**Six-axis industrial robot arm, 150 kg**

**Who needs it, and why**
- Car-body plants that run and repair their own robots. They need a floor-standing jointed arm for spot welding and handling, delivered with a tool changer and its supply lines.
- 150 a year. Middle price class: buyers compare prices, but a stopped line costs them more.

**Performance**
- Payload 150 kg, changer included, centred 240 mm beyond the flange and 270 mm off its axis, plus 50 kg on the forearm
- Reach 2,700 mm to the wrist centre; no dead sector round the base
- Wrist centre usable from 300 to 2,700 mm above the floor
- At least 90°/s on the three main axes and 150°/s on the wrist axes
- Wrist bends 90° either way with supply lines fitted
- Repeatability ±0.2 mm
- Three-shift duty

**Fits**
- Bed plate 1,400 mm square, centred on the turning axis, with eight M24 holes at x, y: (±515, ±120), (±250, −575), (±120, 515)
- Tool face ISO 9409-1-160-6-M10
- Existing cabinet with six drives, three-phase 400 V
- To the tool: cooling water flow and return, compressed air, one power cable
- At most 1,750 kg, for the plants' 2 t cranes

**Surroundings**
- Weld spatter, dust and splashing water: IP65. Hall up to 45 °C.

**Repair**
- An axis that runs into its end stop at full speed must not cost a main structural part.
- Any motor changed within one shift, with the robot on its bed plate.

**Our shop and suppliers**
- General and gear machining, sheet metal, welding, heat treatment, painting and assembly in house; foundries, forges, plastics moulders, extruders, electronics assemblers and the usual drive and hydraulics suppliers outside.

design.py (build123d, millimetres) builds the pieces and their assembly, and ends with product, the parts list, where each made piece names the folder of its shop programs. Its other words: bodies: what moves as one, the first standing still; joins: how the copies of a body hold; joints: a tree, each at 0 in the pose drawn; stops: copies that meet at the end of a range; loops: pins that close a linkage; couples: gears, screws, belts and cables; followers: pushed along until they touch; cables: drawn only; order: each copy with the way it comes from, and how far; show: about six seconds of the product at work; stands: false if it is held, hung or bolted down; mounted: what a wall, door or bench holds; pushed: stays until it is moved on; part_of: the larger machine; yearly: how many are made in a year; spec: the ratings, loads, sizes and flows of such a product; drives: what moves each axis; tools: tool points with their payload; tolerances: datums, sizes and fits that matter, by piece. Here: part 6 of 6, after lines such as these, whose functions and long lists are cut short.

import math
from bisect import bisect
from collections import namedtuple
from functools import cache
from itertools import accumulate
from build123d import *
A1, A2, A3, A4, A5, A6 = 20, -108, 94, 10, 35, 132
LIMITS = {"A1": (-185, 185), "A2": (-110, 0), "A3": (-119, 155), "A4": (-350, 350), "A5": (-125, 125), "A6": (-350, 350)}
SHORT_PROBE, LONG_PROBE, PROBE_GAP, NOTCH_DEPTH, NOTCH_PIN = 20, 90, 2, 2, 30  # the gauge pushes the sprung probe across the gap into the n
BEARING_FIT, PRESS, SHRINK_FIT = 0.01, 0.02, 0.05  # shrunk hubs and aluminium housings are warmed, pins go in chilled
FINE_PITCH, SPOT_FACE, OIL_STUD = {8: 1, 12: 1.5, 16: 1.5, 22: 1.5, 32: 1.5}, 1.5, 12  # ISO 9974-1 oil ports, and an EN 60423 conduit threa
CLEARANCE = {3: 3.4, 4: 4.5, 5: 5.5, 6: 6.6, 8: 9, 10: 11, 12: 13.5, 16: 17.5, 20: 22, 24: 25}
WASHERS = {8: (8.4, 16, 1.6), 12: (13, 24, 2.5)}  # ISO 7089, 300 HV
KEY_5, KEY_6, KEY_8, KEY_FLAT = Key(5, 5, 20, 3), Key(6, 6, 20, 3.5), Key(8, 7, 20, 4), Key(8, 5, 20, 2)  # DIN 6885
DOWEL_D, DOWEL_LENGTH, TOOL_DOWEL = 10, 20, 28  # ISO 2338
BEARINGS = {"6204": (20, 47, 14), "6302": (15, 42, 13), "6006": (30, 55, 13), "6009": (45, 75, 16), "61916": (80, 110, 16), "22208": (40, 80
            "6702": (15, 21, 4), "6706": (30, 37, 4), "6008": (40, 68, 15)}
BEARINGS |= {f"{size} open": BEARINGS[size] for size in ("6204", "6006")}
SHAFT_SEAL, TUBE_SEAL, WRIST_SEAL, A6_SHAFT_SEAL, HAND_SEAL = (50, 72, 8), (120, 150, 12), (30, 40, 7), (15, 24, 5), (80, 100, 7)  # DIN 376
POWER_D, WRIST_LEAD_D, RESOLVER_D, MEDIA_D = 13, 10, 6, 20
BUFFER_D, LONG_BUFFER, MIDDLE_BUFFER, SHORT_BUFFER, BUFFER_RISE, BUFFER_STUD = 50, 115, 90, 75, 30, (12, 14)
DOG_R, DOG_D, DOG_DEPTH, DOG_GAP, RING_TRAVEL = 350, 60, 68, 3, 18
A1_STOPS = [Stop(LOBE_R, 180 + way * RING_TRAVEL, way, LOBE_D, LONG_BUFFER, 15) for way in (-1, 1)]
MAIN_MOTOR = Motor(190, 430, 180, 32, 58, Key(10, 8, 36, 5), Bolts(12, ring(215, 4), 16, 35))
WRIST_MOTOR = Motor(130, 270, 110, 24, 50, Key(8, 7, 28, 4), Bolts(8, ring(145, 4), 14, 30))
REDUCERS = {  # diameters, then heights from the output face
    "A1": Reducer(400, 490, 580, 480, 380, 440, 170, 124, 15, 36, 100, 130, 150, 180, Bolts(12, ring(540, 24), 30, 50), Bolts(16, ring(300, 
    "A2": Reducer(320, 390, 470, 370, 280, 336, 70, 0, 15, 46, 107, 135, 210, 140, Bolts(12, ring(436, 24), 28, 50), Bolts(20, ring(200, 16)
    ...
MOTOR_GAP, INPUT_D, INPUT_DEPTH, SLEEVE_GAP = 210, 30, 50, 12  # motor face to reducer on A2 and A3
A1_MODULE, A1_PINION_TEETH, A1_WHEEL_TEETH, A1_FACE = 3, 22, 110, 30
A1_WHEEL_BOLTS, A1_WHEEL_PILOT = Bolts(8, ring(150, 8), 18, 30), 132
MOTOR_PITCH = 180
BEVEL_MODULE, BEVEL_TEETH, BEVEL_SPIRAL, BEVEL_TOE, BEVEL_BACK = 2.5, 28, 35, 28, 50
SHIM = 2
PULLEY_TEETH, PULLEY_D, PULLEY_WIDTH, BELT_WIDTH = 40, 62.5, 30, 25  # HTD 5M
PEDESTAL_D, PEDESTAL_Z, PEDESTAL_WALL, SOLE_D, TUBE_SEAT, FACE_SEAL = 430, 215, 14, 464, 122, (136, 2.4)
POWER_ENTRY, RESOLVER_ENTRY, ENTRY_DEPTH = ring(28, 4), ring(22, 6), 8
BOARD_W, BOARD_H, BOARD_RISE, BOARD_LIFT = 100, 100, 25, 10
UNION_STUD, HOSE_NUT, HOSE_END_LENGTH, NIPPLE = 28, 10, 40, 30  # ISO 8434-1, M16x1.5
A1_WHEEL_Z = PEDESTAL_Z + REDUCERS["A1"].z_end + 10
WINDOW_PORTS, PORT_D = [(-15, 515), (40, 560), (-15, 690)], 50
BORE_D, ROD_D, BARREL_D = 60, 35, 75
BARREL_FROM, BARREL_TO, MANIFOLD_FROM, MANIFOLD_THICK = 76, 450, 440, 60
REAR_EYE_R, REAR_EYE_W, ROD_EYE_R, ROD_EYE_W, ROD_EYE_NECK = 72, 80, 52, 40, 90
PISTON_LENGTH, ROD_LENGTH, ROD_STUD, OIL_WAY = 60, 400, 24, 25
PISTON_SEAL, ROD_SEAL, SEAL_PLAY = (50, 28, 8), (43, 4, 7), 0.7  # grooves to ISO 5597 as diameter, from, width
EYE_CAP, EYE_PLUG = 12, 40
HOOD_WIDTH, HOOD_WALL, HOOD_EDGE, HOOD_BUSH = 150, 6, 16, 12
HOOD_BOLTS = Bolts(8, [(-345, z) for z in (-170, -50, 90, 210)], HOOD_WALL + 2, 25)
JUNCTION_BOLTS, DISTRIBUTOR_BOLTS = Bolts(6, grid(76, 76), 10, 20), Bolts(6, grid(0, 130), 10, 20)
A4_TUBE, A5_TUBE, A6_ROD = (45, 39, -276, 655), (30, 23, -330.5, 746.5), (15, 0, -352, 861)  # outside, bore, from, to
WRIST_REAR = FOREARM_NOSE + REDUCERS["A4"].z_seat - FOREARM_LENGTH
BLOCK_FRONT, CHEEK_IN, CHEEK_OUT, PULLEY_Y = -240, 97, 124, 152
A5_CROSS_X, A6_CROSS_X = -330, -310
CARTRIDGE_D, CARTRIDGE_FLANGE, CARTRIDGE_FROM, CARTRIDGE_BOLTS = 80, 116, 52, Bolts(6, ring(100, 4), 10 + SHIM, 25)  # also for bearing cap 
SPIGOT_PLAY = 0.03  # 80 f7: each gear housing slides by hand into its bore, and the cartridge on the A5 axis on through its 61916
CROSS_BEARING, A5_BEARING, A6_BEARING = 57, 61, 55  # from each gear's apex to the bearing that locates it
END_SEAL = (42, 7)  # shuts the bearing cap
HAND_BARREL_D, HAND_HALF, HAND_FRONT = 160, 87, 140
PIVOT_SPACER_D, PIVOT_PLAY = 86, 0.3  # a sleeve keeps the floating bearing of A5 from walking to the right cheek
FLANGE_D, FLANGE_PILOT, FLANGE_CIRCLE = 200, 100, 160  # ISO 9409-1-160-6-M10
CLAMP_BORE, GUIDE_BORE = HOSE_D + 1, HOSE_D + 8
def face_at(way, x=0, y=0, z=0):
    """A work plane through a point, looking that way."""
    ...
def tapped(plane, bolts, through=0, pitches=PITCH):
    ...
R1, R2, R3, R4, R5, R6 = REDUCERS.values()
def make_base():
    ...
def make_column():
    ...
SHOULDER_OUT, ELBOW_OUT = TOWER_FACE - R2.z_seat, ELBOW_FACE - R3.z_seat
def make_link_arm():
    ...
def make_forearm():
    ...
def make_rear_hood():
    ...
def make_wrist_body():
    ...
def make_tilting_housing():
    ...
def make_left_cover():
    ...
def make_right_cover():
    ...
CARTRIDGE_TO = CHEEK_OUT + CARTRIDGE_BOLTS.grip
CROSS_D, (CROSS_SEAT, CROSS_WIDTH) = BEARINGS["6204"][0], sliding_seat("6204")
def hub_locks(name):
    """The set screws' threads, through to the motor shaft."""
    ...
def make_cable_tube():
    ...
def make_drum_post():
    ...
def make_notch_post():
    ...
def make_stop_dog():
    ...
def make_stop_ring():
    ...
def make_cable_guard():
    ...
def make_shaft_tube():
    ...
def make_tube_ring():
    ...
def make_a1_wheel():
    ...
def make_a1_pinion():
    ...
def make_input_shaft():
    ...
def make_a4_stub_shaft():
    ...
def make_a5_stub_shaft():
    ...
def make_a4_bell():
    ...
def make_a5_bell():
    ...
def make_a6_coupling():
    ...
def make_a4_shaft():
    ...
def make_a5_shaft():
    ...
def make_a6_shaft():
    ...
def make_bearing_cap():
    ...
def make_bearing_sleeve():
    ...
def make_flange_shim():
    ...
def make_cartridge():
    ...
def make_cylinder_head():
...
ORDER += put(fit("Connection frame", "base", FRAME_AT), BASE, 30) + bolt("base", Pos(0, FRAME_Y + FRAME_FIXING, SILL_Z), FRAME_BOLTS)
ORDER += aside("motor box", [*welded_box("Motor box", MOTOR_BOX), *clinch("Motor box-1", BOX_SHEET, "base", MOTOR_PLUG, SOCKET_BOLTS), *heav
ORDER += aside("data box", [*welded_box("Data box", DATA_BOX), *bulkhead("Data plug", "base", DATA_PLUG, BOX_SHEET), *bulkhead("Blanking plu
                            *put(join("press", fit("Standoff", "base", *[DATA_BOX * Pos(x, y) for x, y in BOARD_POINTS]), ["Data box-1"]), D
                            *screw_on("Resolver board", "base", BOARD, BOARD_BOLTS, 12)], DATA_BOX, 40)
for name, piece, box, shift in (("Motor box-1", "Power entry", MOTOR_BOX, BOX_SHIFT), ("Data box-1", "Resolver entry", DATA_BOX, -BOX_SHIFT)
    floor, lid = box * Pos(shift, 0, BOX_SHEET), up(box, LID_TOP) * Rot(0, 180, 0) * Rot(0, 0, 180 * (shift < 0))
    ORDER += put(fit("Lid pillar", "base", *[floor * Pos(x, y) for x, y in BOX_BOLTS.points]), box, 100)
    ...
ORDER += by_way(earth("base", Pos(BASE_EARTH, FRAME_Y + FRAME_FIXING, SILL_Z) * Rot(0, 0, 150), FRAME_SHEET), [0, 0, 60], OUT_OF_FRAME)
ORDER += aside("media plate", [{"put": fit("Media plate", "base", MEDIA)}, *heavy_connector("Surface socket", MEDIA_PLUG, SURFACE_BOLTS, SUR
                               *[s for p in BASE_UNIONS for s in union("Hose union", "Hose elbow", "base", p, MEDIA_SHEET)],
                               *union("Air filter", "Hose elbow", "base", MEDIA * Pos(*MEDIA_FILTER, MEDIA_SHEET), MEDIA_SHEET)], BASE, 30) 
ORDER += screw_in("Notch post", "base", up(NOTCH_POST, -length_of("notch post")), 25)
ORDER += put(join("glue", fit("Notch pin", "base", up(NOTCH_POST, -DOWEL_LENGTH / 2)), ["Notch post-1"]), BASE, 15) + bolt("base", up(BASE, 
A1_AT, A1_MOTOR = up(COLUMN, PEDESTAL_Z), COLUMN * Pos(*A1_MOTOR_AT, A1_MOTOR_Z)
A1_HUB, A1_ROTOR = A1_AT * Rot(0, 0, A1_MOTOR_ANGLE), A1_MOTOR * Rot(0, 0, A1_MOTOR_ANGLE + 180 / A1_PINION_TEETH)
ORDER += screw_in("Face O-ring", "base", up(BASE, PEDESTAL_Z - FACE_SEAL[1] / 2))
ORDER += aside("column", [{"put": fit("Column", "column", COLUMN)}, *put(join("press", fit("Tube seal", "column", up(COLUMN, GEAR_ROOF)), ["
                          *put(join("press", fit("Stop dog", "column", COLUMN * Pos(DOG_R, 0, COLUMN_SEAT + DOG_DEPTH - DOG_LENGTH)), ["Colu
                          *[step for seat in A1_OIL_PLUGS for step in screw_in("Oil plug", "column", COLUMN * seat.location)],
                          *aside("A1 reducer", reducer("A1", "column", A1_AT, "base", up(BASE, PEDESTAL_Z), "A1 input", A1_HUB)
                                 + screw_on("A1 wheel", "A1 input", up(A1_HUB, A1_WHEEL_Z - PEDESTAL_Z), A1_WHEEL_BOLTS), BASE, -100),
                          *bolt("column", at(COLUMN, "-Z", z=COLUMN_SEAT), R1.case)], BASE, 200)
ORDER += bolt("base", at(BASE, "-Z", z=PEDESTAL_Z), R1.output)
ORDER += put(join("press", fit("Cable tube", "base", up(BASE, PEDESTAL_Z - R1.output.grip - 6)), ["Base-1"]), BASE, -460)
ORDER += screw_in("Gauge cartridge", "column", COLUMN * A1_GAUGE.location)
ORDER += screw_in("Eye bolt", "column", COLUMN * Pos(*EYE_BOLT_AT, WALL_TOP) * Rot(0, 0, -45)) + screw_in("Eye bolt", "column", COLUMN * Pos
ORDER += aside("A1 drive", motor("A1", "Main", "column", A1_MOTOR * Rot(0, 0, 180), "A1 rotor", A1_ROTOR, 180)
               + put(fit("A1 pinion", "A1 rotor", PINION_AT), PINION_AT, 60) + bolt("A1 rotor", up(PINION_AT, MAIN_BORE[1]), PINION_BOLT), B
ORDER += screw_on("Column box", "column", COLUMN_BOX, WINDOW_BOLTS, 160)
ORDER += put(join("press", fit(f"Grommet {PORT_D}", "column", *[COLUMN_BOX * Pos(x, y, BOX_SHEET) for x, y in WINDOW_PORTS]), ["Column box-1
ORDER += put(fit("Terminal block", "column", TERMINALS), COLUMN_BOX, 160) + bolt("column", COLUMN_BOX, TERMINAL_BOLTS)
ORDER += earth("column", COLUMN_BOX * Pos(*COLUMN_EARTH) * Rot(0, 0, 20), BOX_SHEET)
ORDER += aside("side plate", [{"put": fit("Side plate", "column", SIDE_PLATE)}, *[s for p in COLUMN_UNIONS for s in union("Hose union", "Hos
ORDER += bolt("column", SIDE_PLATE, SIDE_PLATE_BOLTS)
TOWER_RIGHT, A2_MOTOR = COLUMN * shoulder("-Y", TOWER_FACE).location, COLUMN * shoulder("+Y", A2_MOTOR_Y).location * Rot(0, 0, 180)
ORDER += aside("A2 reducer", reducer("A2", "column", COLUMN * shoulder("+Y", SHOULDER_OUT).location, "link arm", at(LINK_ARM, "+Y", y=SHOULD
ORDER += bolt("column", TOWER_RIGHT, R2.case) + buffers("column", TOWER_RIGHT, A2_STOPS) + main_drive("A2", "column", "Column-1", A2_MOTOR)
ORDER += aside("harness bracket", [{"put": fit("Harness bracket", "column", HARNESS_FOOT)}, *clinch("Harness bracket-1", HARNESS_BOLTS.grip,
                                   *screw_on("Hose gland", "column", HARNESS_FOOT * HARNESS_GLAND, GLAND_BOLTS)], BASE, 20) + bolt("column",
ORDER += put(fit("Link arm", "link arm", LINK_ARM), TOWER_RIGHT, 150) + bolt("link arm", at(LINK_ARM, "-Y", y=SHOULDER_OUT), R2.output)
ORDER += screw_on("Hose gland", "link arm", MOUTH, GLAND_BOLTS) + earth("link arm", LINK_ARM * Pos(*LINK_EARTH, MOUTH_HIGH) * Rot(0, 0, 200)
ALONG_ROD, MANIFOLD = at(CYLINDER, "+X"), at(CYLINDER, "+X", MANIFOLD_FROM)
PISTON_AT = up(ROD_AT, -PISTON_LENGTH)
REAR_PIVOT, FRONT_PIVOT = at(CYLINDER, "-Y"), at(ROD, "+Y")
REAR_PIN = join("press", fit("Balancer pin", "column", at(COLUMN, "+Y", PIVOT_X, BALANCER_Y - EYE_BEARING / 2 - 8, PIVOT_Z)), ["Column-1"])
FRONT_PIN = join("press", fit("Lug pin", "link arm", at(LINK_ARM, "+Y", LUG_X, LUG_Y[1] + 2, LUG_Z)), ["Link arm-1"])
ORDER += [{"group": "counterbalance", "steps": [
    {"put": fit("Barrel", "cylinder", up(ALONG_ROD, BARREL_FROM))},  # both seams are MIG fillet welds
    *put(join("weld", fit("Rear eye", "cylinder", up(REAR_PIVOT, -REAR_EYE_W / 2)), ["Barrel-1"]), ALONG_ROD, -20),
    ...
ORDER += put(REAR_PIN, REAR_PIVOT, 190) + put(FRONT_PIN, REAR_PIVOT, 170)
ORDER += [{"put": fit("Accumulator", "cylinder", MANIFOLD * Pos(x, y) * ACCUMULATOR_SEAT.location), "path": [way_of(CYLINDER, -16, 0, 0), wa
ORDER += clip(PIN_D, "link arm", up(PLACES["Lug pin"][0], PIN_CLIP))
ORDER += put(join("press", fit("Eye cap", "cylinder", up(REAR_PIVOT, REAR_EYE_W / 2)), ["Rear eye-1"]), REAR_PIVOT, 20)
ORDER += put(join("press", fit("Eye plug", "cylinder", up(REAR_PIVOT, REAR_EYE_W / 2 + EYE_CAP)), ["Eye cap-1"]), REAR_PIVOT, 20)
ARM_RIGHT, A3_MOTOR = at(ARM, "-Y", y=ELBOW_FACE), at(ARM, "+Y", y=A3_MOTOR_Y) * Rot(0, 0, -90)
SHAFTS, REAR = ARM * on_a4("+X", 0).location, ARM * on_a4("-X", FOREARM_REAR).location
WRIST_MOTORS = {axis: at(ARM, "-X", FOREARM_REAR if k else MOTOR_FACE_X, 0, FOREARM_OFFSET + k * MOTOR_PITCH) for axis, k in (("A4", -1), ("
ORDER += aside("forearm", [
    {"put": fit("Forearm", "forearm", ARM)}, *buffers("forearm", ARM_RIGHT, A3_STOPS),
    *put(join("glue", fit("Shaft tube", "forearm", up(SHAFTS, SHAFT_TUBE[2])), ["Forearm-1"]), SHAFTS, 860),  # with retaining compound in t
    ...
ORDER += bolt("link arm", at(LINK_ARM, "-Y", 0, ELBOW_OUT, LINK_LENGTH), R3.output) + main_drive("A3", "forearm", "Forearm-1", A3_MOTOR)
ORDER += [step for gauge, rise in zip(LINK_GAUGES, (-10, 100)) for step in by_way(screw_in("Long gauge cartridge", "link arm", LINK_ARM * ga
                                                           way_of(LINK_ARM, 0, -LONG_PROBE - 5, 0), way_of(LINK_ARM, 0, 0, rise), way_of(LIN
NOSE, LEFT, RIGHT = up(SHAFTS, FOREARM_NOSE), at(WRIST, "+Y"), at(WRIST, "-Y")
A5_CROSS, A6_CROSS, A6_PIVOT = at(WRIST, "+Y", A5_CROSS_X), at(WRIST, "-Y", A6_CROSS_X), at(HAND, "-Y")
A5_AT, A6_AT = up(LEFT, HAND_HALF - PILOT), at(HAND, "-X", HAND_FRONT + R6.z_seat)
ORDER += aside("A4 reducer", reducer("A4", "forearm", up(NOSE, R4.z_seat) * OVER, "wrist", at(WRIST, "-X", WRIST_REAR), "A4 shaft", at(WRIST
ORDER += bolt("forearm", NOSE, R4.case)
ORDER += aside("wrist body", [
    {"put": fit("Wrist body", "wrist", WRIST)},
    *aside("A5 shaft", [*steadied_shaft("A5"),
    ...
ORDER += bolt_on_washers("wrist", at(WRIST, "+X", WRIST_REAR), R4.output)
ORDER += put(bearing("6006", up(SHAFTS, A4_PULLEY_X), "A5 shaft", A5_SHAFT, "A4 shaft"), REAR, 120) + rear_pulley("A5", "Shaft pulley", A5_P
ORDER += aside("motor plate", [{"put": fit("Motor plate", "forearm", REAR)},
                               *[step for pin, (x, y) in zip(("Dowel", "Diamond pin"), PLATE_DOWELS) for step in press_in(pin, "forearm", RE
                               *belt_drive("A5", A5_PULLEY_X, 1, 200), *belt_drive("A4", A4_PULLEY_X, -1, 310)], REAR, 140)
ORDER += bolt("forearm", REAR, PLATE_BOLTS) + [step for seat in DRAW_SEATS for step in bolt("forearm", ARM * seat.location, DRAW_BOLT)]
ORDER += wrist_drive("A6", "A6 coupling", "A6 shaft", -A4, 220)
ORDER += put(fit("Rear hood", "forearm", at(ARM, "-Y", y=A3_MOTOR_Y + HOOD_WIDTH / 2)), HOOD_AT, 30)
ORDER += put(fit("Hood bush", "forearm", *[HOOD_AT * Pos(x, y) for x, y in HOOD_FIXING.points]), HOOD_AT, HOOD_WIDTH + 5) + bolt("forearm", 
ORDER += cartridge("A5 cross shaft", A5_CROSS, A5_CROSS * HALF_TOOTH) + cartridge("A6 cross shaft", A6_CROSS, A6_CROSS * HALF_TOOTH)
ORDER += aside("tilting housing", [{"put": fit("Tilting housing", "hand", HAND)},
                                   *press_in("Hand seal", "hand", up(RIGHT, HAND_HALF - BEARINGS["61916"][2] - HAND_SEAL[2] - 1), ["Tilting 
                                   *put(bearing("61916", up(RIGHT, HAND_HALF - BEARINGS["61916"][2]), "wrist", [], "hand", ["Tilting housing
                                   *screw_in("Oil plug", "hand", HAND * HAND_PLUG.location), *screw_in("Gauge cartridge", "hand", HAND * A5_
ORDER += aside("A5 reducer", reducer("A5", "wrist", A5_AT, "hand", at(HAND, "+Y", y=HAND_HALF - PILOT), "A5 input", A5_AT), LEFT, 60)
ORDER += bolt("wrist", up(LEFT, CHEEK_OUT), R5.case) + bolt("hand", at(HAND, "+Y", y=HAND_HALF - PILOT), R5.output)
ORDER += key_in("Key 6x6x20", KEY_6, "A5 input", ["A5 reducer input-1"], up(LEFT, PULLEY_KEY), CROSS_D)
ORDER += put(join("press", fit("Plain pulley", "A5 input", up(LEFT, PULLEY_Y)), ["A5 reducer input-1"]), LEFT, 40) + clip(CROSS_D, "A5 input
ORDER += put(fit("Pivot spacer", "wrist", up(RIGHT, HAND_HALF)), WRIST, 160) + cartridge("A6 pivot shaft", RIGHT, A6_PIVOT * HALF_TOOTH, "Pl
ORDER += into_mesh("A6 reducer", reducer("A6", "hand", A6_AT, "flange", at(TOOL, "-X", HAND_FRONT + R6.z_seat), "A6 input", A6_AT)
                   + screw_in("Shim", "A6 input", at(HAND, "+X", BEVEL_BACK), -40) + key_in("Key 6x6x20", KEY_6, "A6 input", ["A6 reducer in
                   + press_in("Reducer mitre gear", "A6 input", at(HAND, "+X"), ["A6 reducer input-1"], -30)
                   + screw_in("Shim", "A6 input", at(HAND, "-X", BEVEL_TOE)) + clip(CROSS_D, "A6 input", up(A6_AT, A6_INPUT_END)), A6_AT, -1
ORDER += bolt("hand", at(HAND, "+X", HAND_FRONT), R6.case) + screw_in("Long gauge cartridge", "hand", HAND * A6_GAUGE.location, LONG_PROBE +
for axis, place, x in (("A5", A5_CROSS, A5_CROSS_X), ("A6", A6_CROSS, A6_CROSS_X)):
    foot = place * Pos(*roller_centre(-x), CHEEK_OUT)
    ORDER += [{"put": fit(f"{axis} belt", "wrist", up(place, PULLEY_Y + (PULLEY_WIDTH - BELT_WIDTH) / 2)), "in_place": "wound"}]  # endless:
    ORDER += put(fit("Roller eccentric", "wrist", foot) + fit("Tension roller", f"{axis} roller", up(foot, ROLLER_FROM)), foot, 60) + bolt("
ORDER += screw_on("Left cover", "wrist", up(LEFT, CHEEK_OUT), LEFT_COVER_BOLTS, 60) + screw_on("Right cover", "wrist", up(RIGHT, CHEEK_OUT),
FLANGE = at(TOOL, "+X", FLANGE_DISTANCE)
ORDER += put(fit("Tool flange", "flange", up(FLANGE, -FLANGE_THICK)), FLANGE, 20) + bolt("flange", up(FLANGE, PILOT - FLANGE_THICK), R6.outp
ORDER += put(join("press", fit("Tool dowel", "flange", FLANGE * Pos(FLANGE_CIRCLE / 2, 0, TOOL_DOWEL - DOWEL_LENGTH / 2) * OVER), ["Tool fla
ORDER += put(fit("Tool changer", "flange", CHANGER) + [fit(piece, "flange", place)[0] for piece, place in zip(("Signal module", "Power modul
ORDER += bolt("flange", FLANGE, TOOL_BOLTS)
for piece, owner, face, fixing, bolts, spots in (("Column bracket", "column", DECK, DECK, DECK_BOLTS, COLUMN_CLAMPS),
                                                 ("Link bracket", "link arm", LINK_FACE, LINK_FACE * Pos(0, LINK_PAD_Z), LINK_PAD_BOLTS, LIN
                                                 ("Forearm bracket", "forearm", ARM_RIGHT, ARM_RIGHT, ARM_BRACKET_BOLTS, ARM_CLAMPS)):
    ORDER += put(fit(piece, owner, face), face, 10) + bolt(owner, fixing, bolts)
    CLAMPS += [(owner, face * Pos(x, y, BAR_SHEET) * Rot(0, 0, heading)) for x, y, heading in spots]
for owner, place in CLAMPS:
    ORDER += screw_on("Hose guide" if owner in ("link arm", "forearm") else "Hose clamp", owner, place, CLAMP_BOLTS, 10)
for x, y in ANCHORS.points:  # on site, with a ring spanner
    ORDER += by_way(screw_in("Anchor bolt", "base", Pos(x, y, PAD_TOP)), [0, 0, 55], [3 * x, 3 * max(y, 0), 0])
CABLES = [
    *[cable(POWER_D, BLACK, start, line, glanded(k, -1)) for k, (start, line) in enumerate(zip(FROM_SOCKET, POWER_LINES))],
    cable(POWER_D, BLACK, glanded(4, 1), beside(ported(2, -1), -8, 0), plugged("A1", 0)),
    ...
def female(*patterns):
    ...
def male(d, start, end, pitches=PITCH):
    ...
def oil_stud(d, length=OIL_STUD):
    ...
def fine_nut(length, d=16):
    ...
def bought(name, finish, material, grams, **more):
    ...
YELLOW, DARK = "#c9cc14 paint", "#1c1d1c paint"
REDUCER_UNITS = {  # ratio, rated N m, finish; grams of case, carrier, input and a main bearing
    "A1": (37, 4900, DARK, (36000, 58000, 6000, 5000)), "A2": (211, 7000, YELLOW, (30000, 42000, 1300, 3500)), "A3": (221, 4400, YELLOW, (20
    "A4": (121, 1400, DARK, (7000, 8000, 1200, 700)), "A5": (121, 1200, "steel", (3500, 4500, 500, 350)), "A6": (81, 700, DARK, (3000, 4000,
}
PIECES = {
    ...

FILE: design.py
    "Bulkhead nut": bought("bulkhead lock nut M16x1.5", "brass", "brass", 20, threads=fine_nut(8)),
    "Hose end": bought("crimped hose end with swivel nut M16x1.5", "brass", "brass", 95, threads=fine_nut(HOSE_NUT)),
    "Hose elbow": bought("elbow with swivel nut M16x1.5 and hose tail 13", "brass", "brass", 190, threads=fine_nut(HOSE_NUT)),
    "Blanking plug": bought("blanking plug M16x1.5 with sealing ring, IP68", "zinc steel", "brass", 50, threads=oil_stud(16)),
    "Air filter": bought("compressed air filter with bulkhead stud M16x1.5", "#1c1d1c plastic", "aluminium", 480, threads=oil_stud(16, UNION_STUD)),
    "Data plug": bought("round data connector with M16 bulkhead thread, 12 poles, 3 A, angled", "zinc steel", "zinc", 180, threads=male(16, 0, -14)),
    "Heavy socket": bought("heavy connector base size 24 B, 690 V 70 A modules, with locking levers", "#8d917c paint", "aluminium", 350),
    "Surface socket": bought("heavy connector surface housing size 24 B, IP65, closed floor, M32 gland, 690 V 70 A modules, with locking levers", "#8d917c paint", "aluminium", 620),
    "Heavy plug": bought("heavy connector hood size 24 B, 690 V 70 A modules", "#8d917c paint", "aluminium", 550),
    "Terminal block": bought("terminal block 690 V 57 A in an IP66 box with gasketed lid and eight M20 glands", "#1c1d1c plastic", "PA6", 900),
    "Lead distributor": bought("motor lead distributor 690 V 32 A, IP65", "#1c1d1c plastic", "PA6", 350),
    "Hose junction": bought("hose end flange NW 56 with sealing insert", YELLOW, "aluminium", 500),
    "Hose gland": bought("flanged hose gland NW 56", "#b5b28c plastic", "PA6", 220),
    "Hose clamp": bought("dress pack clamp NW 70 with trumpets", "#1c1d1c plastic", "PA6", 650),
    "Hose guide": bought(f"dress pack sliding guide NW 70 with trumpets, bore {GUIDE_BORE}", "#1c1d1c plastic", "PA6", 600),
    **{name: bought("automatic tool changer 300 kg, ISO 9409-1-160, with modules", finish, "aluminium", grams) for name, finish, grams in
       (("Tool changer", "#3a3b38 paint", 11000), ("Signal module", "aluminium", 1200), ("Power module", "#c8961e plastic", 2500), ("Water module", "aluminium", 2200))},
}
for axis, r in REDUCERS.items():
    PIECES[f"{axis} reducer carrier"]["threads"] = [] if r is R5 else female(tapped(face_at("-Z"), r.output))
    PIECES[f"{axis} reducer case"]["threads"] = female(*reducer_ports(r))
PIECES["A1 reducer input"]["threads"] = female(tapped(face_at("+Z", z=A1_WHEEL_Z - PEDESTAL_Z), A1_WHEEL_BOLTS))
PIECES["Main motor rotor"]["threads"] = female(shaft_centre())
for name in ("Input shaft", "A4 stub shaft", "A5 stub shaft", "A6 coupling"):
    PIECES[name]["threads"] = female(*hub_locks(name.lower()))


def hinge(name, on, moves, place, span=None):
    return {"name": name, "type": "hinge", "on": on, "moves": moves, "at": point(place), "axis": way_of(place), **({"range": span} if span else {})}


def axis_joint(name, on, moves, place, pose):
    return hinge(name, on, moves, place, [limit - pose for limit in LIMITS[name]])


def geared(follows, drive, ratio, *between):
    return {"follows": follows, "drive": drive, "ratio": ratio, "between": list(between)}


def reduced(follows, axis, output="carrier"):
    return {**geared(follows, axis, REDUCER_UNITS[axis][0], f"{axis} reducer input-1", f"{axis} reducer {output}-1"), "unit": True}


def drive(axis, size, number, rated, peak, speed, **more):
    return {"joint": axis, "by": [f"{size} motor stator-{number}", f"{size} motor rotor-{number}"], "rated": rated, "peak": peak, "speed": speed, "brake": True, **more}


PISTON_X = PULL.length - ROD_EYE_NECK - ROD_LENGTH
STROKE = [BARREL_FROM + PISTON_LENGTH - PISTON_X, MANIFOLD_FROM + MANIFOLD_THICK - 22 - PISTON_X]


def copies(piece, shape):
    return [place * shape for place in PLACES[piece]]


if __name__ == "__main__":
    assembly = Compound(children=[
        *copies("Base", make_base()),  # Base
        *copies("Column", make_column()),  # Column
        *copies("Link arm", make_link_arm()),  # Link arm
        *copies("Forearm", make_forearm()),  # Forearm
        *copies("Tilting housing", make_tilting_housing()),  # Tilting housing
        *copies("Left cover", make_left_cover()),  # Left cover
        *copies("Right cover", make_right_cover()),  # Right cover
        *copies("Wrist body", make_wrist_body()),  # Wrist body
        *copies("Rear hood", make_rear_hood()),  # Rear hood
        *copies("Motor plate", make_motor_plate()),  # Motor plate
        *copies("Bearing cap", make_bearing_cap()),  # Bearing cap
        *copies("Drum", make_drum()),  # Drum
        *copies("Motor box", make_motor_box()),  # Motor box
        *copies("Data box", make_data_box()),  # Data box
        *copies("Box lid", make_box_lid()),  # Box lid
        *copies("Column box", make_column_box()),  # Column box
        *copies("Connection frame", make_connection_frame()),  # Connection frame
        *copies("Side plate", make_side_plate()),  # Side plate
        *copies("Forearm bracket", make_forearm_bracket()),  # Forearm bracket
        *copies("Drum post", make_drum_post()),  # Drum post
        *copies("Media plate", make_media_plate()),  # Media plate
        *copies("Harness bracket", make_harness_bracket()),  # Harness bracket
        *copies("Hose holder", make_hose_holder()),  # Hose holder
        *copies("Column bracket", make_column_bracket()),  # Column bracket
        *copies("Link bracket", make_link_bracket()),  # Link bracket
        *copies("Cable tube", make_cable_tube()),  # Cable tube
        *copies("Barrel", make_barrel()),  # Barrel
        *copies("Rear eye", make_rear_eye()),  # Rear eye
        *copies("Manifold", make_manifold()),  # Manifold
        *copies("Rod eye", make_rod_eye()),  # Rod eye
        *copies("Piston", make_piston()),  # Piston
        *copies("Cylinder head", make_cylinder_head()),  # Cylinder head
        *copies("Piston rod", make_piston_rod()),  # Piston rod
        *copies("Cartridge", make_cartridge()),  # Cartridge
        *copies("A1 wheel", make_a1_wheel()),  # A1 wheel
        *copies("A1 pinion", make_a1_pinion()),  # A1 pinion
        *copies("Input shaft", make_input_shaft()),  # Input shaft
        *copies("A4 stub shaft", make_a4_stub_shaft()),  # A4 stub shaft
        *copies("A5 stub shaft", make_a5_stub_shaft()),  # A5 stub shaft
        *copies("A6 coupling", make_a6_coupling()),  # A6 coupling
        *copies("Cross shaft", make_cross_shaft()),  # Cross shaft
        *copies("Tool flange", make_tool_flange()),  # Tool flange
        *copies("Balancer pin", make_balancer_pin()),  # Balancer pin
        *copies("Lug pin", make_lug_pin()),  # Lug pin
        *copies("A4 shaft", make_a4_shaft()),  # A4 shaft
        *copies("A5 shaft", make_a5_shaft()),  # A5 shaft
        *copies("A6 shaft", make_a6_shaft()),  # A6 shaft
        *copies("Resolver board", make_resolver_board()),  # Resolver board
        *copies("Notch post", make_notch_post()),  # Notch post
        *copies("Stop dog", make_stop_dog()),  # Stop dog
        *copies("Stop ring", make_stop_ring()),  # Stop ring
        *copies("Thrust ring", make_thrust_ring()),  # Thrust ring
        *copies("Cable guard", make_cable_guard()),  # Cable guard
        *copies("Motor slide", make_motor_slide()),  # Motor slide
        *copies("Pad cover", make_pad_cover()),  # Pad cover
        *copies("Bearing sleeve", make_bearing_sleeve()),  # Bearing sleeve
        *copies("Flange shim", make_flange_shim()),  # Flange shim
        *copies("A4 bell", make_a4_bell()),  # A4 bell
        *copies("A5 bell", make_a5_bell()),  # A5 bell
        *copies("Shaft tube", make_shaft_tube()),  # Shaft tube
        *copies("Tube ring", make_tube_ring()),  # Tube ring
        *copies("Drum hatch", make_drum_hatch()),  # Drum hatch
        *copies("Box end", make_box_end()),  # Box end
        *copies("Main motor housing", make_motor_housing(MAIN_MOTOR)),  # Main motor housing
        *copies("Main motor stator", make_motor_stator(MAIN_MOTOR)),  # Main motor stator
        *copies("Main motor rotor", make_motor_rotor(MAIN_MOTOR)),  # Main motor rotor
        *copies("Main motor brake", make_motor_brake(MAIN_MOTOR)),  # Main motor brake
        *copies("Main motor resolver", make_motor_resolver(MAIN_MOTOR)),  # Main motor resolver
        *copies("Main motor bearing", make_motor_bearing(MAIN_MOTOR)),  # Main motor bearing
        *copies("Main motor plug", make_motor_plug()),  # Main motor plug
        *copies("Wrist motor housing", make_motor_housing(WRIST_MOTOR)),  # Wrist motor housing
        *copies("Wrist motor stator", make_motor_stator(WRIST_MOTOR)),  # Wrist motor stator
        *copies("Wrist motor rotor", make_motor_rotor(WRIST_MOTOR)),  # Wrist motor rotor
        *copies("Wrist motor brake", make_motor_brake(WRIST_MOTOR)),  # Wrist motor brake
        *copies("Wrist motor resolver", make_motor_resolver(WRIST_MOTOR)),  # Wrist motor resolver
        *copies("Wrist motor bearing", make_motor_bearing(WRIST_MOTOR)),  # Wrist motor bearing
        *copies("Wrist motor plug", make_motor_plug()),  # Wrist motor plug
        *copies("A1 reducer case", make_reducer_case(R1)),  # A1 reducer case
        *copies("A1 reducer carrier", make_reducer_carrier(R1)),  # A1 reducer carrier
        *copies("A1 reducer input", make_reducer_input(R1)),  # A1 reducer input
        *copies("A1 main bearing", make_main_bearing(R1)),  # A1 main bearing
        *copies("A2 reducer case", make_reducer_case(R2)),  # A2 reducer case
        *copies("A2 reducer carrier", make_reducer_carrier(R2)),  # A2 reducer carrier
        *copies("A2 reducer input", make_reducer_input(R2)),  # A2 reducer input
        *copies("A2 main bearing", make_main_bearing(R2)),  # A2 main bearing
        *copies("A3 reducer case", make_reducer_case(R3)),  # A3 reducer case
        *copies("A3 reducer carrier", make_reducer_carrier(R3)),  # A3 reducer carrier
        *copies("A3 reducer input", make_reducer_input(R3)),  # A3 reducer input
        *copies("A3 main bearing", make_main_bearing(R3)),  # A3 main bearing
        *copies("A4 reducer case", make_reducer_case(R4)),  # A4 reducer case
        *copies("A4 reducer carrier", make_reducer_carrier(R4)),  # A4 reducer carrier
        *copies("A4 reducer input", make_reducer_input(R4)),  # A4 reducer input
        *copies("A4 main bearing", make_main_bearing(R4)),  # A4 main bearing
        *copies("A5 reducer case", make_reducer_case(R5)),  # A5 reducer case
        *copies("A5 reducer carrier", make_reducer_carrier(R5)),  # A5 reducer carrier
        *copies("A5 reducer input", make_reducer_input(R5)),  # A5 reducer input
        *copies("A5 main bearing", make_main_bearing(R5)),  # A5 main bearing
        *copies("A6 reducer case", make_reducer_case(R6)),  # A6 reducer case
        *copies("A6 reducer carrier", make_reducer_carrier(R6)),  # A6 reducer carrier
        *copies("A6 reducer input", make_reducer_input(R6)),  # A6 reducer input
        *copies("A6 main bearing", make_main_bearing(R6)),  # A6 main bearing

        *copies("A1 O-ring", make_o_ring(o_ring_groove(R1)[0])),  # A1 O-ring
        *copies("A2 O-ring", make_o_ring(o_ring_groove(R2)[0])),  # A2 O-ring
        *copies("A3 O-ring", make_o_ring(o_ring_groove(R3)[0])),  # A3 O-ring
        *copies("A4 O-ring", make_o_ring(o_ring_groove(R4)[0])),  # A4 O-ring
        *copies("A5 O-ring", make_o_ring(o_ring_groove(R5)[0])),  # A5 O-ring
        *copies("A6 O-ring", make_o_ring(o_ring_groove(R6)[0])),  # A6 O-ring
        *copies("Bearing 6204 inner", make_inner_ring(*BEARINGS["6204"])),  # Bearing 6204 inner
        *copies("Bearing 6204 outer", make_outer_ring(*BEARINGS["6204"])),  # Bearing 6204 outer
        *copies("Bearing 6006 inner", make_inner_ring(*BEARINGS["6006"])),  # Bearing 6006 inner
        *copies("Bearing 6006 outer", make_outer_ring(*BEARINGS["6006"])),  # Bearing 6006 outer
        *copies("Bearing 6009 inner", make_inner_ring(*BEARINGS["6009"])),  # Bearing 6009 inner
        *copies("Bearing 6009 outer", make_outer_ring(*BEARINGS["6009"])),  # Bearing 6009 outer
        *copies("Bearing 61916 inner", make_inner_ring(*BEARINGS["61916"])),  # Bearing 61916 inner
        *copies("Bearing 61916 outer", make_outer_ring(*BEARINGS["61916"])),  # Bearing 61916 outer
        *copies("Bearing 22208 inner", make_inner_ring(*BEARINGS["22208"])),  # Bearing 22208 inner
        *copies("Bearing 22208 outer", make_outer_ring(*BEARINGS["22208"])),  # Bearing 22208 outer
        *copies("Bearing 6302 inner", make_inner_ring(*BEARINGS["6302"])),  # Bearing 6302 inner
        *copies("Bearing 6302 outer", make_outer_ring(*BEARINGS["6302"])),  # Bearing 6302 outer
        *copies("Bearing 6204 open inner", make_inner_ring(*BEARINGS["6204 open"])),  # Bearing 6204 open inner
        *copies("Bearing 6204 open outer", make_outer_ring(*BEARINGS["6204 open"])),  # Bearing 6204 open outer
        *copies("Bearing 6006 open inner", make_inner_ring(*BEARINGS["6006 open"])),  # Bearing 6006 open inner
        *copies("Bearing 6006 open outer", make_outer_ring(*BEARINGS["6006 open"])),  # Bearing 6006 open outer
        *copies("Bearing 6008 inner", make_inner_ring(*BEARINGS["6008"])),  # Bearing 6008 inner
        *copies("Bearing 6008 outer", make_outer_ring(*BEARINGS["6008"])),  # Bearing 6008 outer
        *copies("Bearing 6702", make_steady(*BEARINGS["6702"])),  # Bearing 6702
        *copies("Bearing 6702 jacket", make_jacket(*BEARINGS["6702"])),  # Bearing 6702 jacket
        *copies("Bearing 6706", make_steady(*BEARINGS["6706"])),  # Bearing 6706
        *copies("Bearing 6706 jacket", make_jacket(*BEARINGS["6706"])),  # Bearing 6706 jacket
        *copies("Key 5x5x20", make_key(KEY_5)),  # Key 5x5x20
        *copies("Key 6x6x20", make_key(KEY_6)),  # Key 6x6x20
        *copies("Key 8x7x20", make_key(KEY_8)),  # Key 8x7x20
        *copies("Key 8x5x20", make_key(KEY_FLAT)),  # Key 8x5x20
        *copies("A5 belt", make_belt(-A5_CROSS_X)),  # A5 belt
        *copies("A6 belt", make_belt(-A6_CROSS_X)),  # A6 belt
        *copies("Motor belt", make_belt(MOTOR_PITCH, False)),  # Motor belt
        *copies("Pulley", make_pulley(CROSS_BORE, KEY_6)),  # Pulley
        *copies("Plain pulley", make_pulley(CROSS_BORE, KEY_6, 0)),  # Plain pulley
        *copies("Motor pulley", make_pulley([(INPUT_D - SHRINK_FIT, PULLEY_WIDTH)], KEY_8, **LARGE_PULLEY)),  # Motor pulley
        *copies("Shaft pulley", make_shaft_pulley()),  # Shaft pulley
        *copies("Hollow pulley", make_hollow_pulley()),  # Hollow pulley
        *copies("Roller eccentric", make_roller_eccentric()),  # Roller eccentric
        *copies("Tension roller", make_tension_roller()),  # Tension roller
        *copies("Mitre gear", make_bevel_gear(CROSS_D - PRESS, KEY_6, 1)),  # Mitre gear
        *copies("Reducer mitre gear", make_bevel_gear(CROSS_D - PRESS, KEY_6, -1)),  # Reducer mitre gear
        *copies("A6 mitre gear", make_bevel_gear(A6_ROD[0] - PRESS, KEY_5, -1)),  # A6 mitre gear
        *copies("Hollow mitre gear", make_bevel_gear(A5_TUBE[0] - SHRINK_FIT, KEY_FLAT, -1)),  # Hollow mitre gear
        *copies("Dowel", round_part([(DOWEL_D, DOWEL_LENGTH)], lead=1)),  # Dowel
        *copies("Diamond pin", make_diamond_pin(DOWEL_LENGTH)),  # Diamond pin
        *copies("Tool dowel", make_diamond_pin(TOOL_DOWEL)),  # Tool dowel
        *copies("Notch pin", make_notch_pin()),  # Notch pin
        *copies("Washer M8", sleeve(*WASHERS[8])),  # Washer M8
        *copies("Washer M12", sleeve(*WASHERS[12])),  # Washer M12
        *copies("Standoff", round_part([(STANDOFF_HOLE, BOARD_LIFT)], [(3, BOARD_LIFT)], lead=0)),  # Standoff
        *copies("Thin nut", make_thin_nut()),  # Thin nut
        *copies("Cylinder O-ring", make_o_ring(BORE_D)),  # Cylinder O-ring
        *copies("Face O-ring", make_o_ring(FACE_SEAL[0] - 1.2)),  # Face O-ring
        *copies("Set screw", make_set_screw()),  # Set screw
        *copies("Clinch nut M4", make_clinch_nut(4)),  # Clinch nut M4
        *copies("Clinch nut M6", make_clinch_nut(6)),  # Clinch nut M6
        *copies("Circlip 15", make_circlip(15)),  # Circlip 15
        *copies("Circlip 20", make_circlip(20)),  # Circlip 20
        *copies("Circlip 30", make_circlip(30)),  # Circlip 30
        *copies("Circlip 40", make_circlip(40)),  # Circlip 40
        *copies("Bore circlip 42", make_bore_clip(42)),  # Bore circlip 42
        *copies("Bore circlip 47", make_bore_clip(47)),  # Bore circlip 47
        *copies("Bore circlip 55", make_bore_clip(55)),  # Bore circlip 55
        *copies("Bore circlip 80", make_bore_clip(80)),  # Bore circlip 80
        *copies("Shim", sleeve(CROSS_D + 0.1, 28, SHIM)),  # Shim
        *copies("Cross spacer", sleeve(CROSS_D + 0.1, 28, CROSS_BEARING - BEVEL_BACK)),  # Cross spacer
        *copies("A6 spacer", sleeve(A6_ROD[0] + 0.1, 21, A6_BEARING - BEVEL_BACK)),  # A6 spacer
        *copies("Gear spacer", sleeve(A5_TUBE[0] + 0.1, 37, A5_BEARING - BEVEL_BACK)),  # Gear spacer
        *copies("Spacer", sleeve(CROSS_D + 0.1, 28, PULLEY_Y - CARTRIDGE_TO)),  # Spacer
        *copies("Pivot spacer", sleeve(CARTRIDGE_D + 0.1, PIVOT_SPACER_D, CHEEK_IN - HAND_HALF - PIVOT_PLAY)),  # Pivot spacer
        *copies("Hood bush", round_part([(HOOD_BUSH - 0.3, HOOD_WALL), (24, HOOD_BOLTS.grip)], [(CLEARANCE[8], HOOD_BOLTS.grip)], lead=0.3)),  # Hood bush
        *copies("Lid pillar", make_lid_pillar()),  # Lid pillar
        *copies("Lid gasket", make_lid_gasket()),  # Lid gasket
        *copies("Earth lug", make_earth_lug()),  # Earth lug
        *copies("Anchor bolt", make_anchor_bolt()),  # Anchor bolt
        *copies("Eye bolt", make_eye_bolt()),  # Eye bolt
        *copies("Oil plug", make_oil_plug()),  # Oil plug
        *copies("Flush plug M8", make_flush_plug(8)),  # Flush plug M8
        *copies("Flush plug M16", make_flush_plug(16)),  # Flush plug M16
        *copies("Gauge cartridge", make_gauge_cartridge(SHORT_PROBE)),  # Gauge cartridge
        *copies("Long gauge cartridge", make_gauge_cartridge(LONG_PROBE)),  # Long gauge cartridge
        *copies("Shaft seal", make_lip_seal(*SHAFT_SEAL)),  # Shaft seal
        *copies("Tube seal", make_lip_seal(*TUBE_SEAL)),  # Tube seal
        *copies("Wrist seal", make_lip_seal(*WRIST_SEAL)),  # Wrist seal
        *copies("A6 shaft seal", make_lip_seal(*A6_SHAFT_SEAL)),  # A6 shaft seal
        *copies("Hand seal", make_lip_seal(*HAND_SEAL)),  # Hand seal
        *copies("End seal", round_part([(END_SEAL[0] + 0.2, END_SEAL[1])], [(END_SEAL[0] - 4, END_SEAL[1] - 2), (0, END_SEAL[1])])),  # End seal
        *copies("Spigot O-ring", make_o_ring(CARTRIDGE_D)),  # Spigot O-ring
        *copies("Cable tie", make_cable_tie()),  # Cable tie
        *copies("Power entry", make_cable_entry((POWER_ENTRY, POWER_D), ([(0, 0)], RESOLVER_D))),  # Power entry
        *copies("Resolver entry", make_cable_entry((RESOLVER_ENTRY, RESOLVER_D))),  # Resolver entry
        *copies("Grommet 50", make_grommet(PORT_D)),  # Grommet 50
        *copies("Piston seal", make_u_cup(PISTON_SEAL[0], BORE_D, PISTON_SEAL[2])),  # Piston seal
        *copies("Guide band", make_guide_band()),  # Guide band
        *copies("Rod seal", make_u_cup(ROD_D, ROD_SEAL[0], ROD_SEAL[2])),  # Rod seal
        *copies("Rod boot", make_rod_boot()),  # Rod boot
        *copies("Eye cap", make_eye_cap()),  # Eye cap
        *copies("Eye plug", round_part([(EYE_PLUG - 7.92, 0), (EYE_PLUG, 2)], start=-EYE_CAP / 2)),  # Eye plug
        *copies("Long stop buffer", make_buffer(LONG_BUFFER)),  # Long stop buffer
        *copies("Stop buffer", make_buffer(MIDDLE_BUFFER)),  # Stop buffer
        *copies("Short stop buffer", make_buffer(SHORT_BUFFER)),  # Short stop buffer
        *copies("Accumulator", make_accumulator()),  # Accumulator
        *copies("Rupture disc", oil_fitting(16, 24, [(22, 26)])),  # Rupture disc
        *copies("Filling valve", oil_fitting(16, 22, [(16, 24)])),  # Filling valve
        *copies("Pressure gauge", make_pressure_gauge()),  # Pressure gauge
        *copies("Hose union", fitting(16, UNION_STUD, 24, [(18, 22), (26, 50)], 10)),  # Hose union
        *copies("Air filter", make_air_filter()),  # Air filter
        *copies("Bulkhead nut", make_thin_nut()),  # Bulkhead nut
        *copies("Hose end", make_hose_end()),  # Hose end
        *copies("Hose elbow", make_hose_elbow()),  # Hose elbow
        *copies("Blanking plug", fitting(16, OIL_STUD, 27, [(26, 12)])),  # Blanking plug
        *copies("Surface socket", make_surface_socket()),  # Surface socket
        *copies("Data plug", make_data_plug()),  # Data plug
        *copies("Heavy socket", make_socket()),  # Heavy socket
        *copies("Heavy plug", make_heavy_plug()),  # Heavy plug
        *copies("Terminal block", make_terminal_block()),  # Terminal block
        *copies("Lead distributor", block(DISTRIBUTOR_BOLTS, (60, 150), (60, 110), 40)),  # Lead distributor
        *copies("Hose junction", make_hose_junction()),  # Hose junction
        *copies("Hose gland", make_hose_gland()),  # Hose gland
        *copies("Hose clamp", make_hose_clamp(CLAMP_BORE)),  # Hose clamp
        *copies("Hose guide", make_hose_clamp(GUIDE_BORE)),  # Hose guide
        *copies("Tool changer", make_tool_changer()),  # Tool changer
        *copies("Signal module", make_module(70, 150, 70, 2)),  # Signal module
        *copies("Power module", make_module(*POWER_MODULE, 2, [POWER_INLET])),  # Power module
        *copies("Water module", make_module(*WATER_MODULE, 4, WATER_INLETS)),  # Water module
        *copies("Screw M3x6", make_screw(3, 6)),  # Screw M3x6
        *copies("Screw M4x10", make_screw(4, 10)),  # Screw M4x10
        *copies("Screw M5x20", make_screw(5, 20)),  # Screw M5x20
        *copies("Screw M6x12", make_screw(6, 12)),  # Screw M6x12
        *copies("Screw M6x16", make_screw(6, 16)),  # Screw M6x16
        *copies("Screw M6x20", make_screw(6, 20)),  # Screw M6x20
        *copies("Screw M6x25", make_screw(6, 25)),  # Screw M6x25
        *copies("Screw M8x20", make_screw(8, 20)),  # Screw M8x20
        *copies("Screw M8x25", make_screw(8, 25)),  # Screw M8x25
        *copies("Screw M8x30", make_screw(8, 30)),  # Screw M8x30
        *copies("Screw M8x35", make_screw(8, 35)),  # Screw M8x35
        *copies("Screw M8x55", make_screw(8, 55)),  # Screw M8x55
        *copies("Screw M10x25", make_screw(10, 25)),  # Screw M10x25
        *copies("Screw M10x30", make_screw(10, 30)),  # Screw M10x30
        *copies("Screw M10x35", make_screw(10, 35)),  # Screw M10x35
        *copies("Screw M10x45", make_screw(10, 45)),  # Screw M10x45
        *copies("Screw M10x80", make_screw(10, 80)),  # Screw M10x80
        *copies("Screw M12x16", make_screw(12, 16)),  # Screw M12x16
        *copies("Screw M12x35", make_screw(12, 35)),  # Screw M12x35
        *copies("Screw M12x50", make_screw(12, 50)),  # Screw M12x50
        *copies("Screw M12x160", make_screw(12, 160)),  # Screw M12x160
        *copies("Screw M16x65", make_screw(16, 65)),  # Screw M16x65
        *copies("Screw M20x80", make_screw(20, 80)),  # Screw M20x80
    ])

product = {
    "name": "Six-axis industrial robot, 150 kg",
    "yearly": 150,
    "pieces": PIECES,
    "bodies": BODIES,
    "joins": JOINS,

    "joints": [
        axis_joint("A1", "base", "column", A1_AT, A1),
        axis_joint("A2", "column", "link arm", at(LINK_ARM, "+Y", y=SHOULDER_OUT), A2),
        axis_joint("A3", "link arm", "forearm", at(ARM, "+Y", y=ELBOW_OUT), A3),
        axis_joint("A4", "forearm", "wrist", NOSE, A4),
        axis_joint("A5", "wrist", "hand", LEFT, A5),
        axis_joint("A6", "hand", "flange", at(HAND, "+X", HAND_FRONT), A6),
        hinge("A1 input", "column", "A1 input", A1_HUB), hinge("A1 rotor", "column", "A1 rotor", A1_MOTOR),
        hinge("A2 rotor", "column", "A2 rotor", A2_MOTOR), hinge("A3 rotor", "forearm", "A3 rotor", A3_MOTOR),
        hinge("A4 shaft", "forearm", "A4 shaft", REAR), hinge("A5 shaft", "wrist", "A5 shaft", at(WRIST, "-X", WRIST_REAR)), hinge("A6 shaft", "wrist", "A6 shaft", at(WRIST, "-X", BLOCK_FRONT)),
        *[hinge(f"{axis} rotor", "forearm", f"{axis} rotor", WRIST_MOTORS[axis]) for axis in ("A4", "A5")],
        hinge("A5 input", "wrist", "A5 input", A5_AT), hinge("A5 cross shaft", "wrist", "A5 cross shaft", A5_CROSS),
        hinge("A6 input", "hand", "A6 input", at(HAND, "+X")), hinge("A6 pivot shaft", "hand", "A6 pivot shaft", RIGHT), hinge("A6 cross shaft", "wrist", "A6 cross shaft", A6_CROSS),
        *[hinge(f"{axis} roller", "wrist", f"{axis} roller", place) for axis, place in zip(("A5", "A6"), PLACES["Tension roller"])],
        hinge("stop ring", "base", "stop ring", STOP_RING, [-RING_TRAVEL, RING_TRAVEL]),
        hinge("cylinder swing", "column", "cylinder", REAR_PIVOT, [-6, 20]),
        {"name": "rod stroke", "type": "slide", "on": "cylinder", "moves": "rod", "at": point(PISTON_AT), "axis": way_of(ALONG_ROD), "range": STROKE},
    ],
    "stops": [{"joint": "rod stroke", "at": STROKE[0], "between": ["Piston-1", "Rear eye-1"]}, {"joint": "rod stroke", "at": STROKE[1], "between": ["Piston-1", "Cylinder head-1"]},
              *[{"joint": "stop ring", "at": stop.way * RING_TRAVEL, "between": ["Stop ring-1", f"Long stop buffer-{k}"]} for k, stop in enumerate(A1_STOPS, 1)]],
    "loops": [{"between": ["rod", "link arm"], "at": point(FRONT_PIVOT), "axis": way_of(FRONT_PIVOT)}],  # the oil pulls this rod with 34 to 47 kN
    "couples": [  # a turn of A4 also gives the A5 and A6 motors one turn, and a turn of A5 the A6 motor; the controller makes up for it
        reduced("A1 input", "A1", "carrier"), geared("A1 rotor", "A1 input", -A1_WHEEL_TEETH / A1_PINION_TEETH, "A1 pinion-1", "A1 wheel-1"),
        reduced("A2 rotor", "A2"), reduced("A3 rotor", "A3"),
        reduced("A4 shaft", "A4"), {"follows": "A4 rotor", "drive": "A4 shaft", "between": ["Motor pulley-2", "Hollow pulley-1"], "belt": "Motor belt-2"},
        reduced("A5 input", "A5"), {"follows": "A5 cross shaft", "drive": "A5 input", "between": ["Pulley-1", "Plain pulley-1"], "belt": "A5 belt-1"},
        geared("A5 shaft", "A5 cross shaft", -1, "Hollow mitre gear-1", "Mitre gear-1"),
        {"follows": "A5 rotor", "drive": "A5 shaft", "between": ["Motor pulley-1", "Shaft pulley-1"], "belt": "Motor belt-1"},
        reduced("A6 input", "A6"), geared("A6 pivot shaft", "A6 input", -1, "Mitre gear-3", "Reducer mitre gear-1"),
        {"follows": "A6 cross shaft", "drive": "A6 pivot shaft", "between": ["Pulley-2", "Plain pulley-2"], "belt": "A6 belt-1"},
        geared("A6 shaft", "A6 cross shaft", 1, "A6 mitre gear-1", "Mitre gear-2"),
        *[{"follows": f"{axis} roller", "drive": f"{axis} cross shaft", "between": [f"Tension roller-{k}", f"Pulley-{k}"], "belt": f"{axis} belt-1", "crossed": True} for k, axis in ((1, "A5"), (2, "A6"))],
    ],
    "followers": [{"joint": "stop ring", "between": ["Stop ring-1", "Stop dog-1"], "pushed": True}],
    "drives": [drive("A1", "Main", 1, 3600, 9000, 110), drive("A2", "Main", 2, 4200, 10500, 110), drive("A3", "Main", 3, 4200, 10000, 100),
               drive("A4", "Wrist", 2, 1100, 2600, 170), drive("A5", "Wrist", 1, 1050, 2500, 170, **{"with": "A4"}), drive("A6", "Wrist", 3, 680, 1700, 238, **{"with": "A4"})],
    "tools": [{"on": "Tool flange-1", "at": point(FLANGE), "payload_kg": 150}],  # the 150 kg include the changer, and may lie 240 out and 270 aside
    "cables": CABLES,
    "order": ORDER,
    "show": [{"move": {"A1": -45, "A2": 42, "A3": 5, "A5": 25}, "seconds": 1.6}, {"move": {"A1": -45, "A2": 55, "A3": 5, "A4": 35, "A5": 10, "A6": -45}, "seconds": 0.9},
             {"move": {"A1": -10, "A2": 17, "A3": -10, "A4": 0, "A5": 40, "A6": 0}, "seconds": 1.1}, {"move": {"A1": 40, "A2": 62, "A3": -12, "A4": -35, "A5": 30, "A6": -60}, "seconds": 1.3},
             {"move": {"A1": 0, "A2": 0, "A3": 0, "A4": 0, "A5": 0, "A6": 0}, "seconds": 1.6}],
    "stands": False,
    "mounted": ["Base-1"],
    "part_of": "robot cell",
    "tolerances": {"Cartridge": {"features": [{"at": [(CARTRIDGE_D - SPIGOT_PLAY) / 2, 0, HAND_HALF - CARTRIDGE_FROM], "size": "h7"}]}},  # the journal of the 61916, 80 f7
    "spec": {"grams": 1270000 + 45000, "volts": 400, "ip": 65,  # the arm, and an estimate for dress pack and tool changer
             "loads": [{"in": "Barrel-1", "bar": 260}], "mates": [["Tool flange-1", f"PCD {FLANGE_CIRCLE}"]]},
}
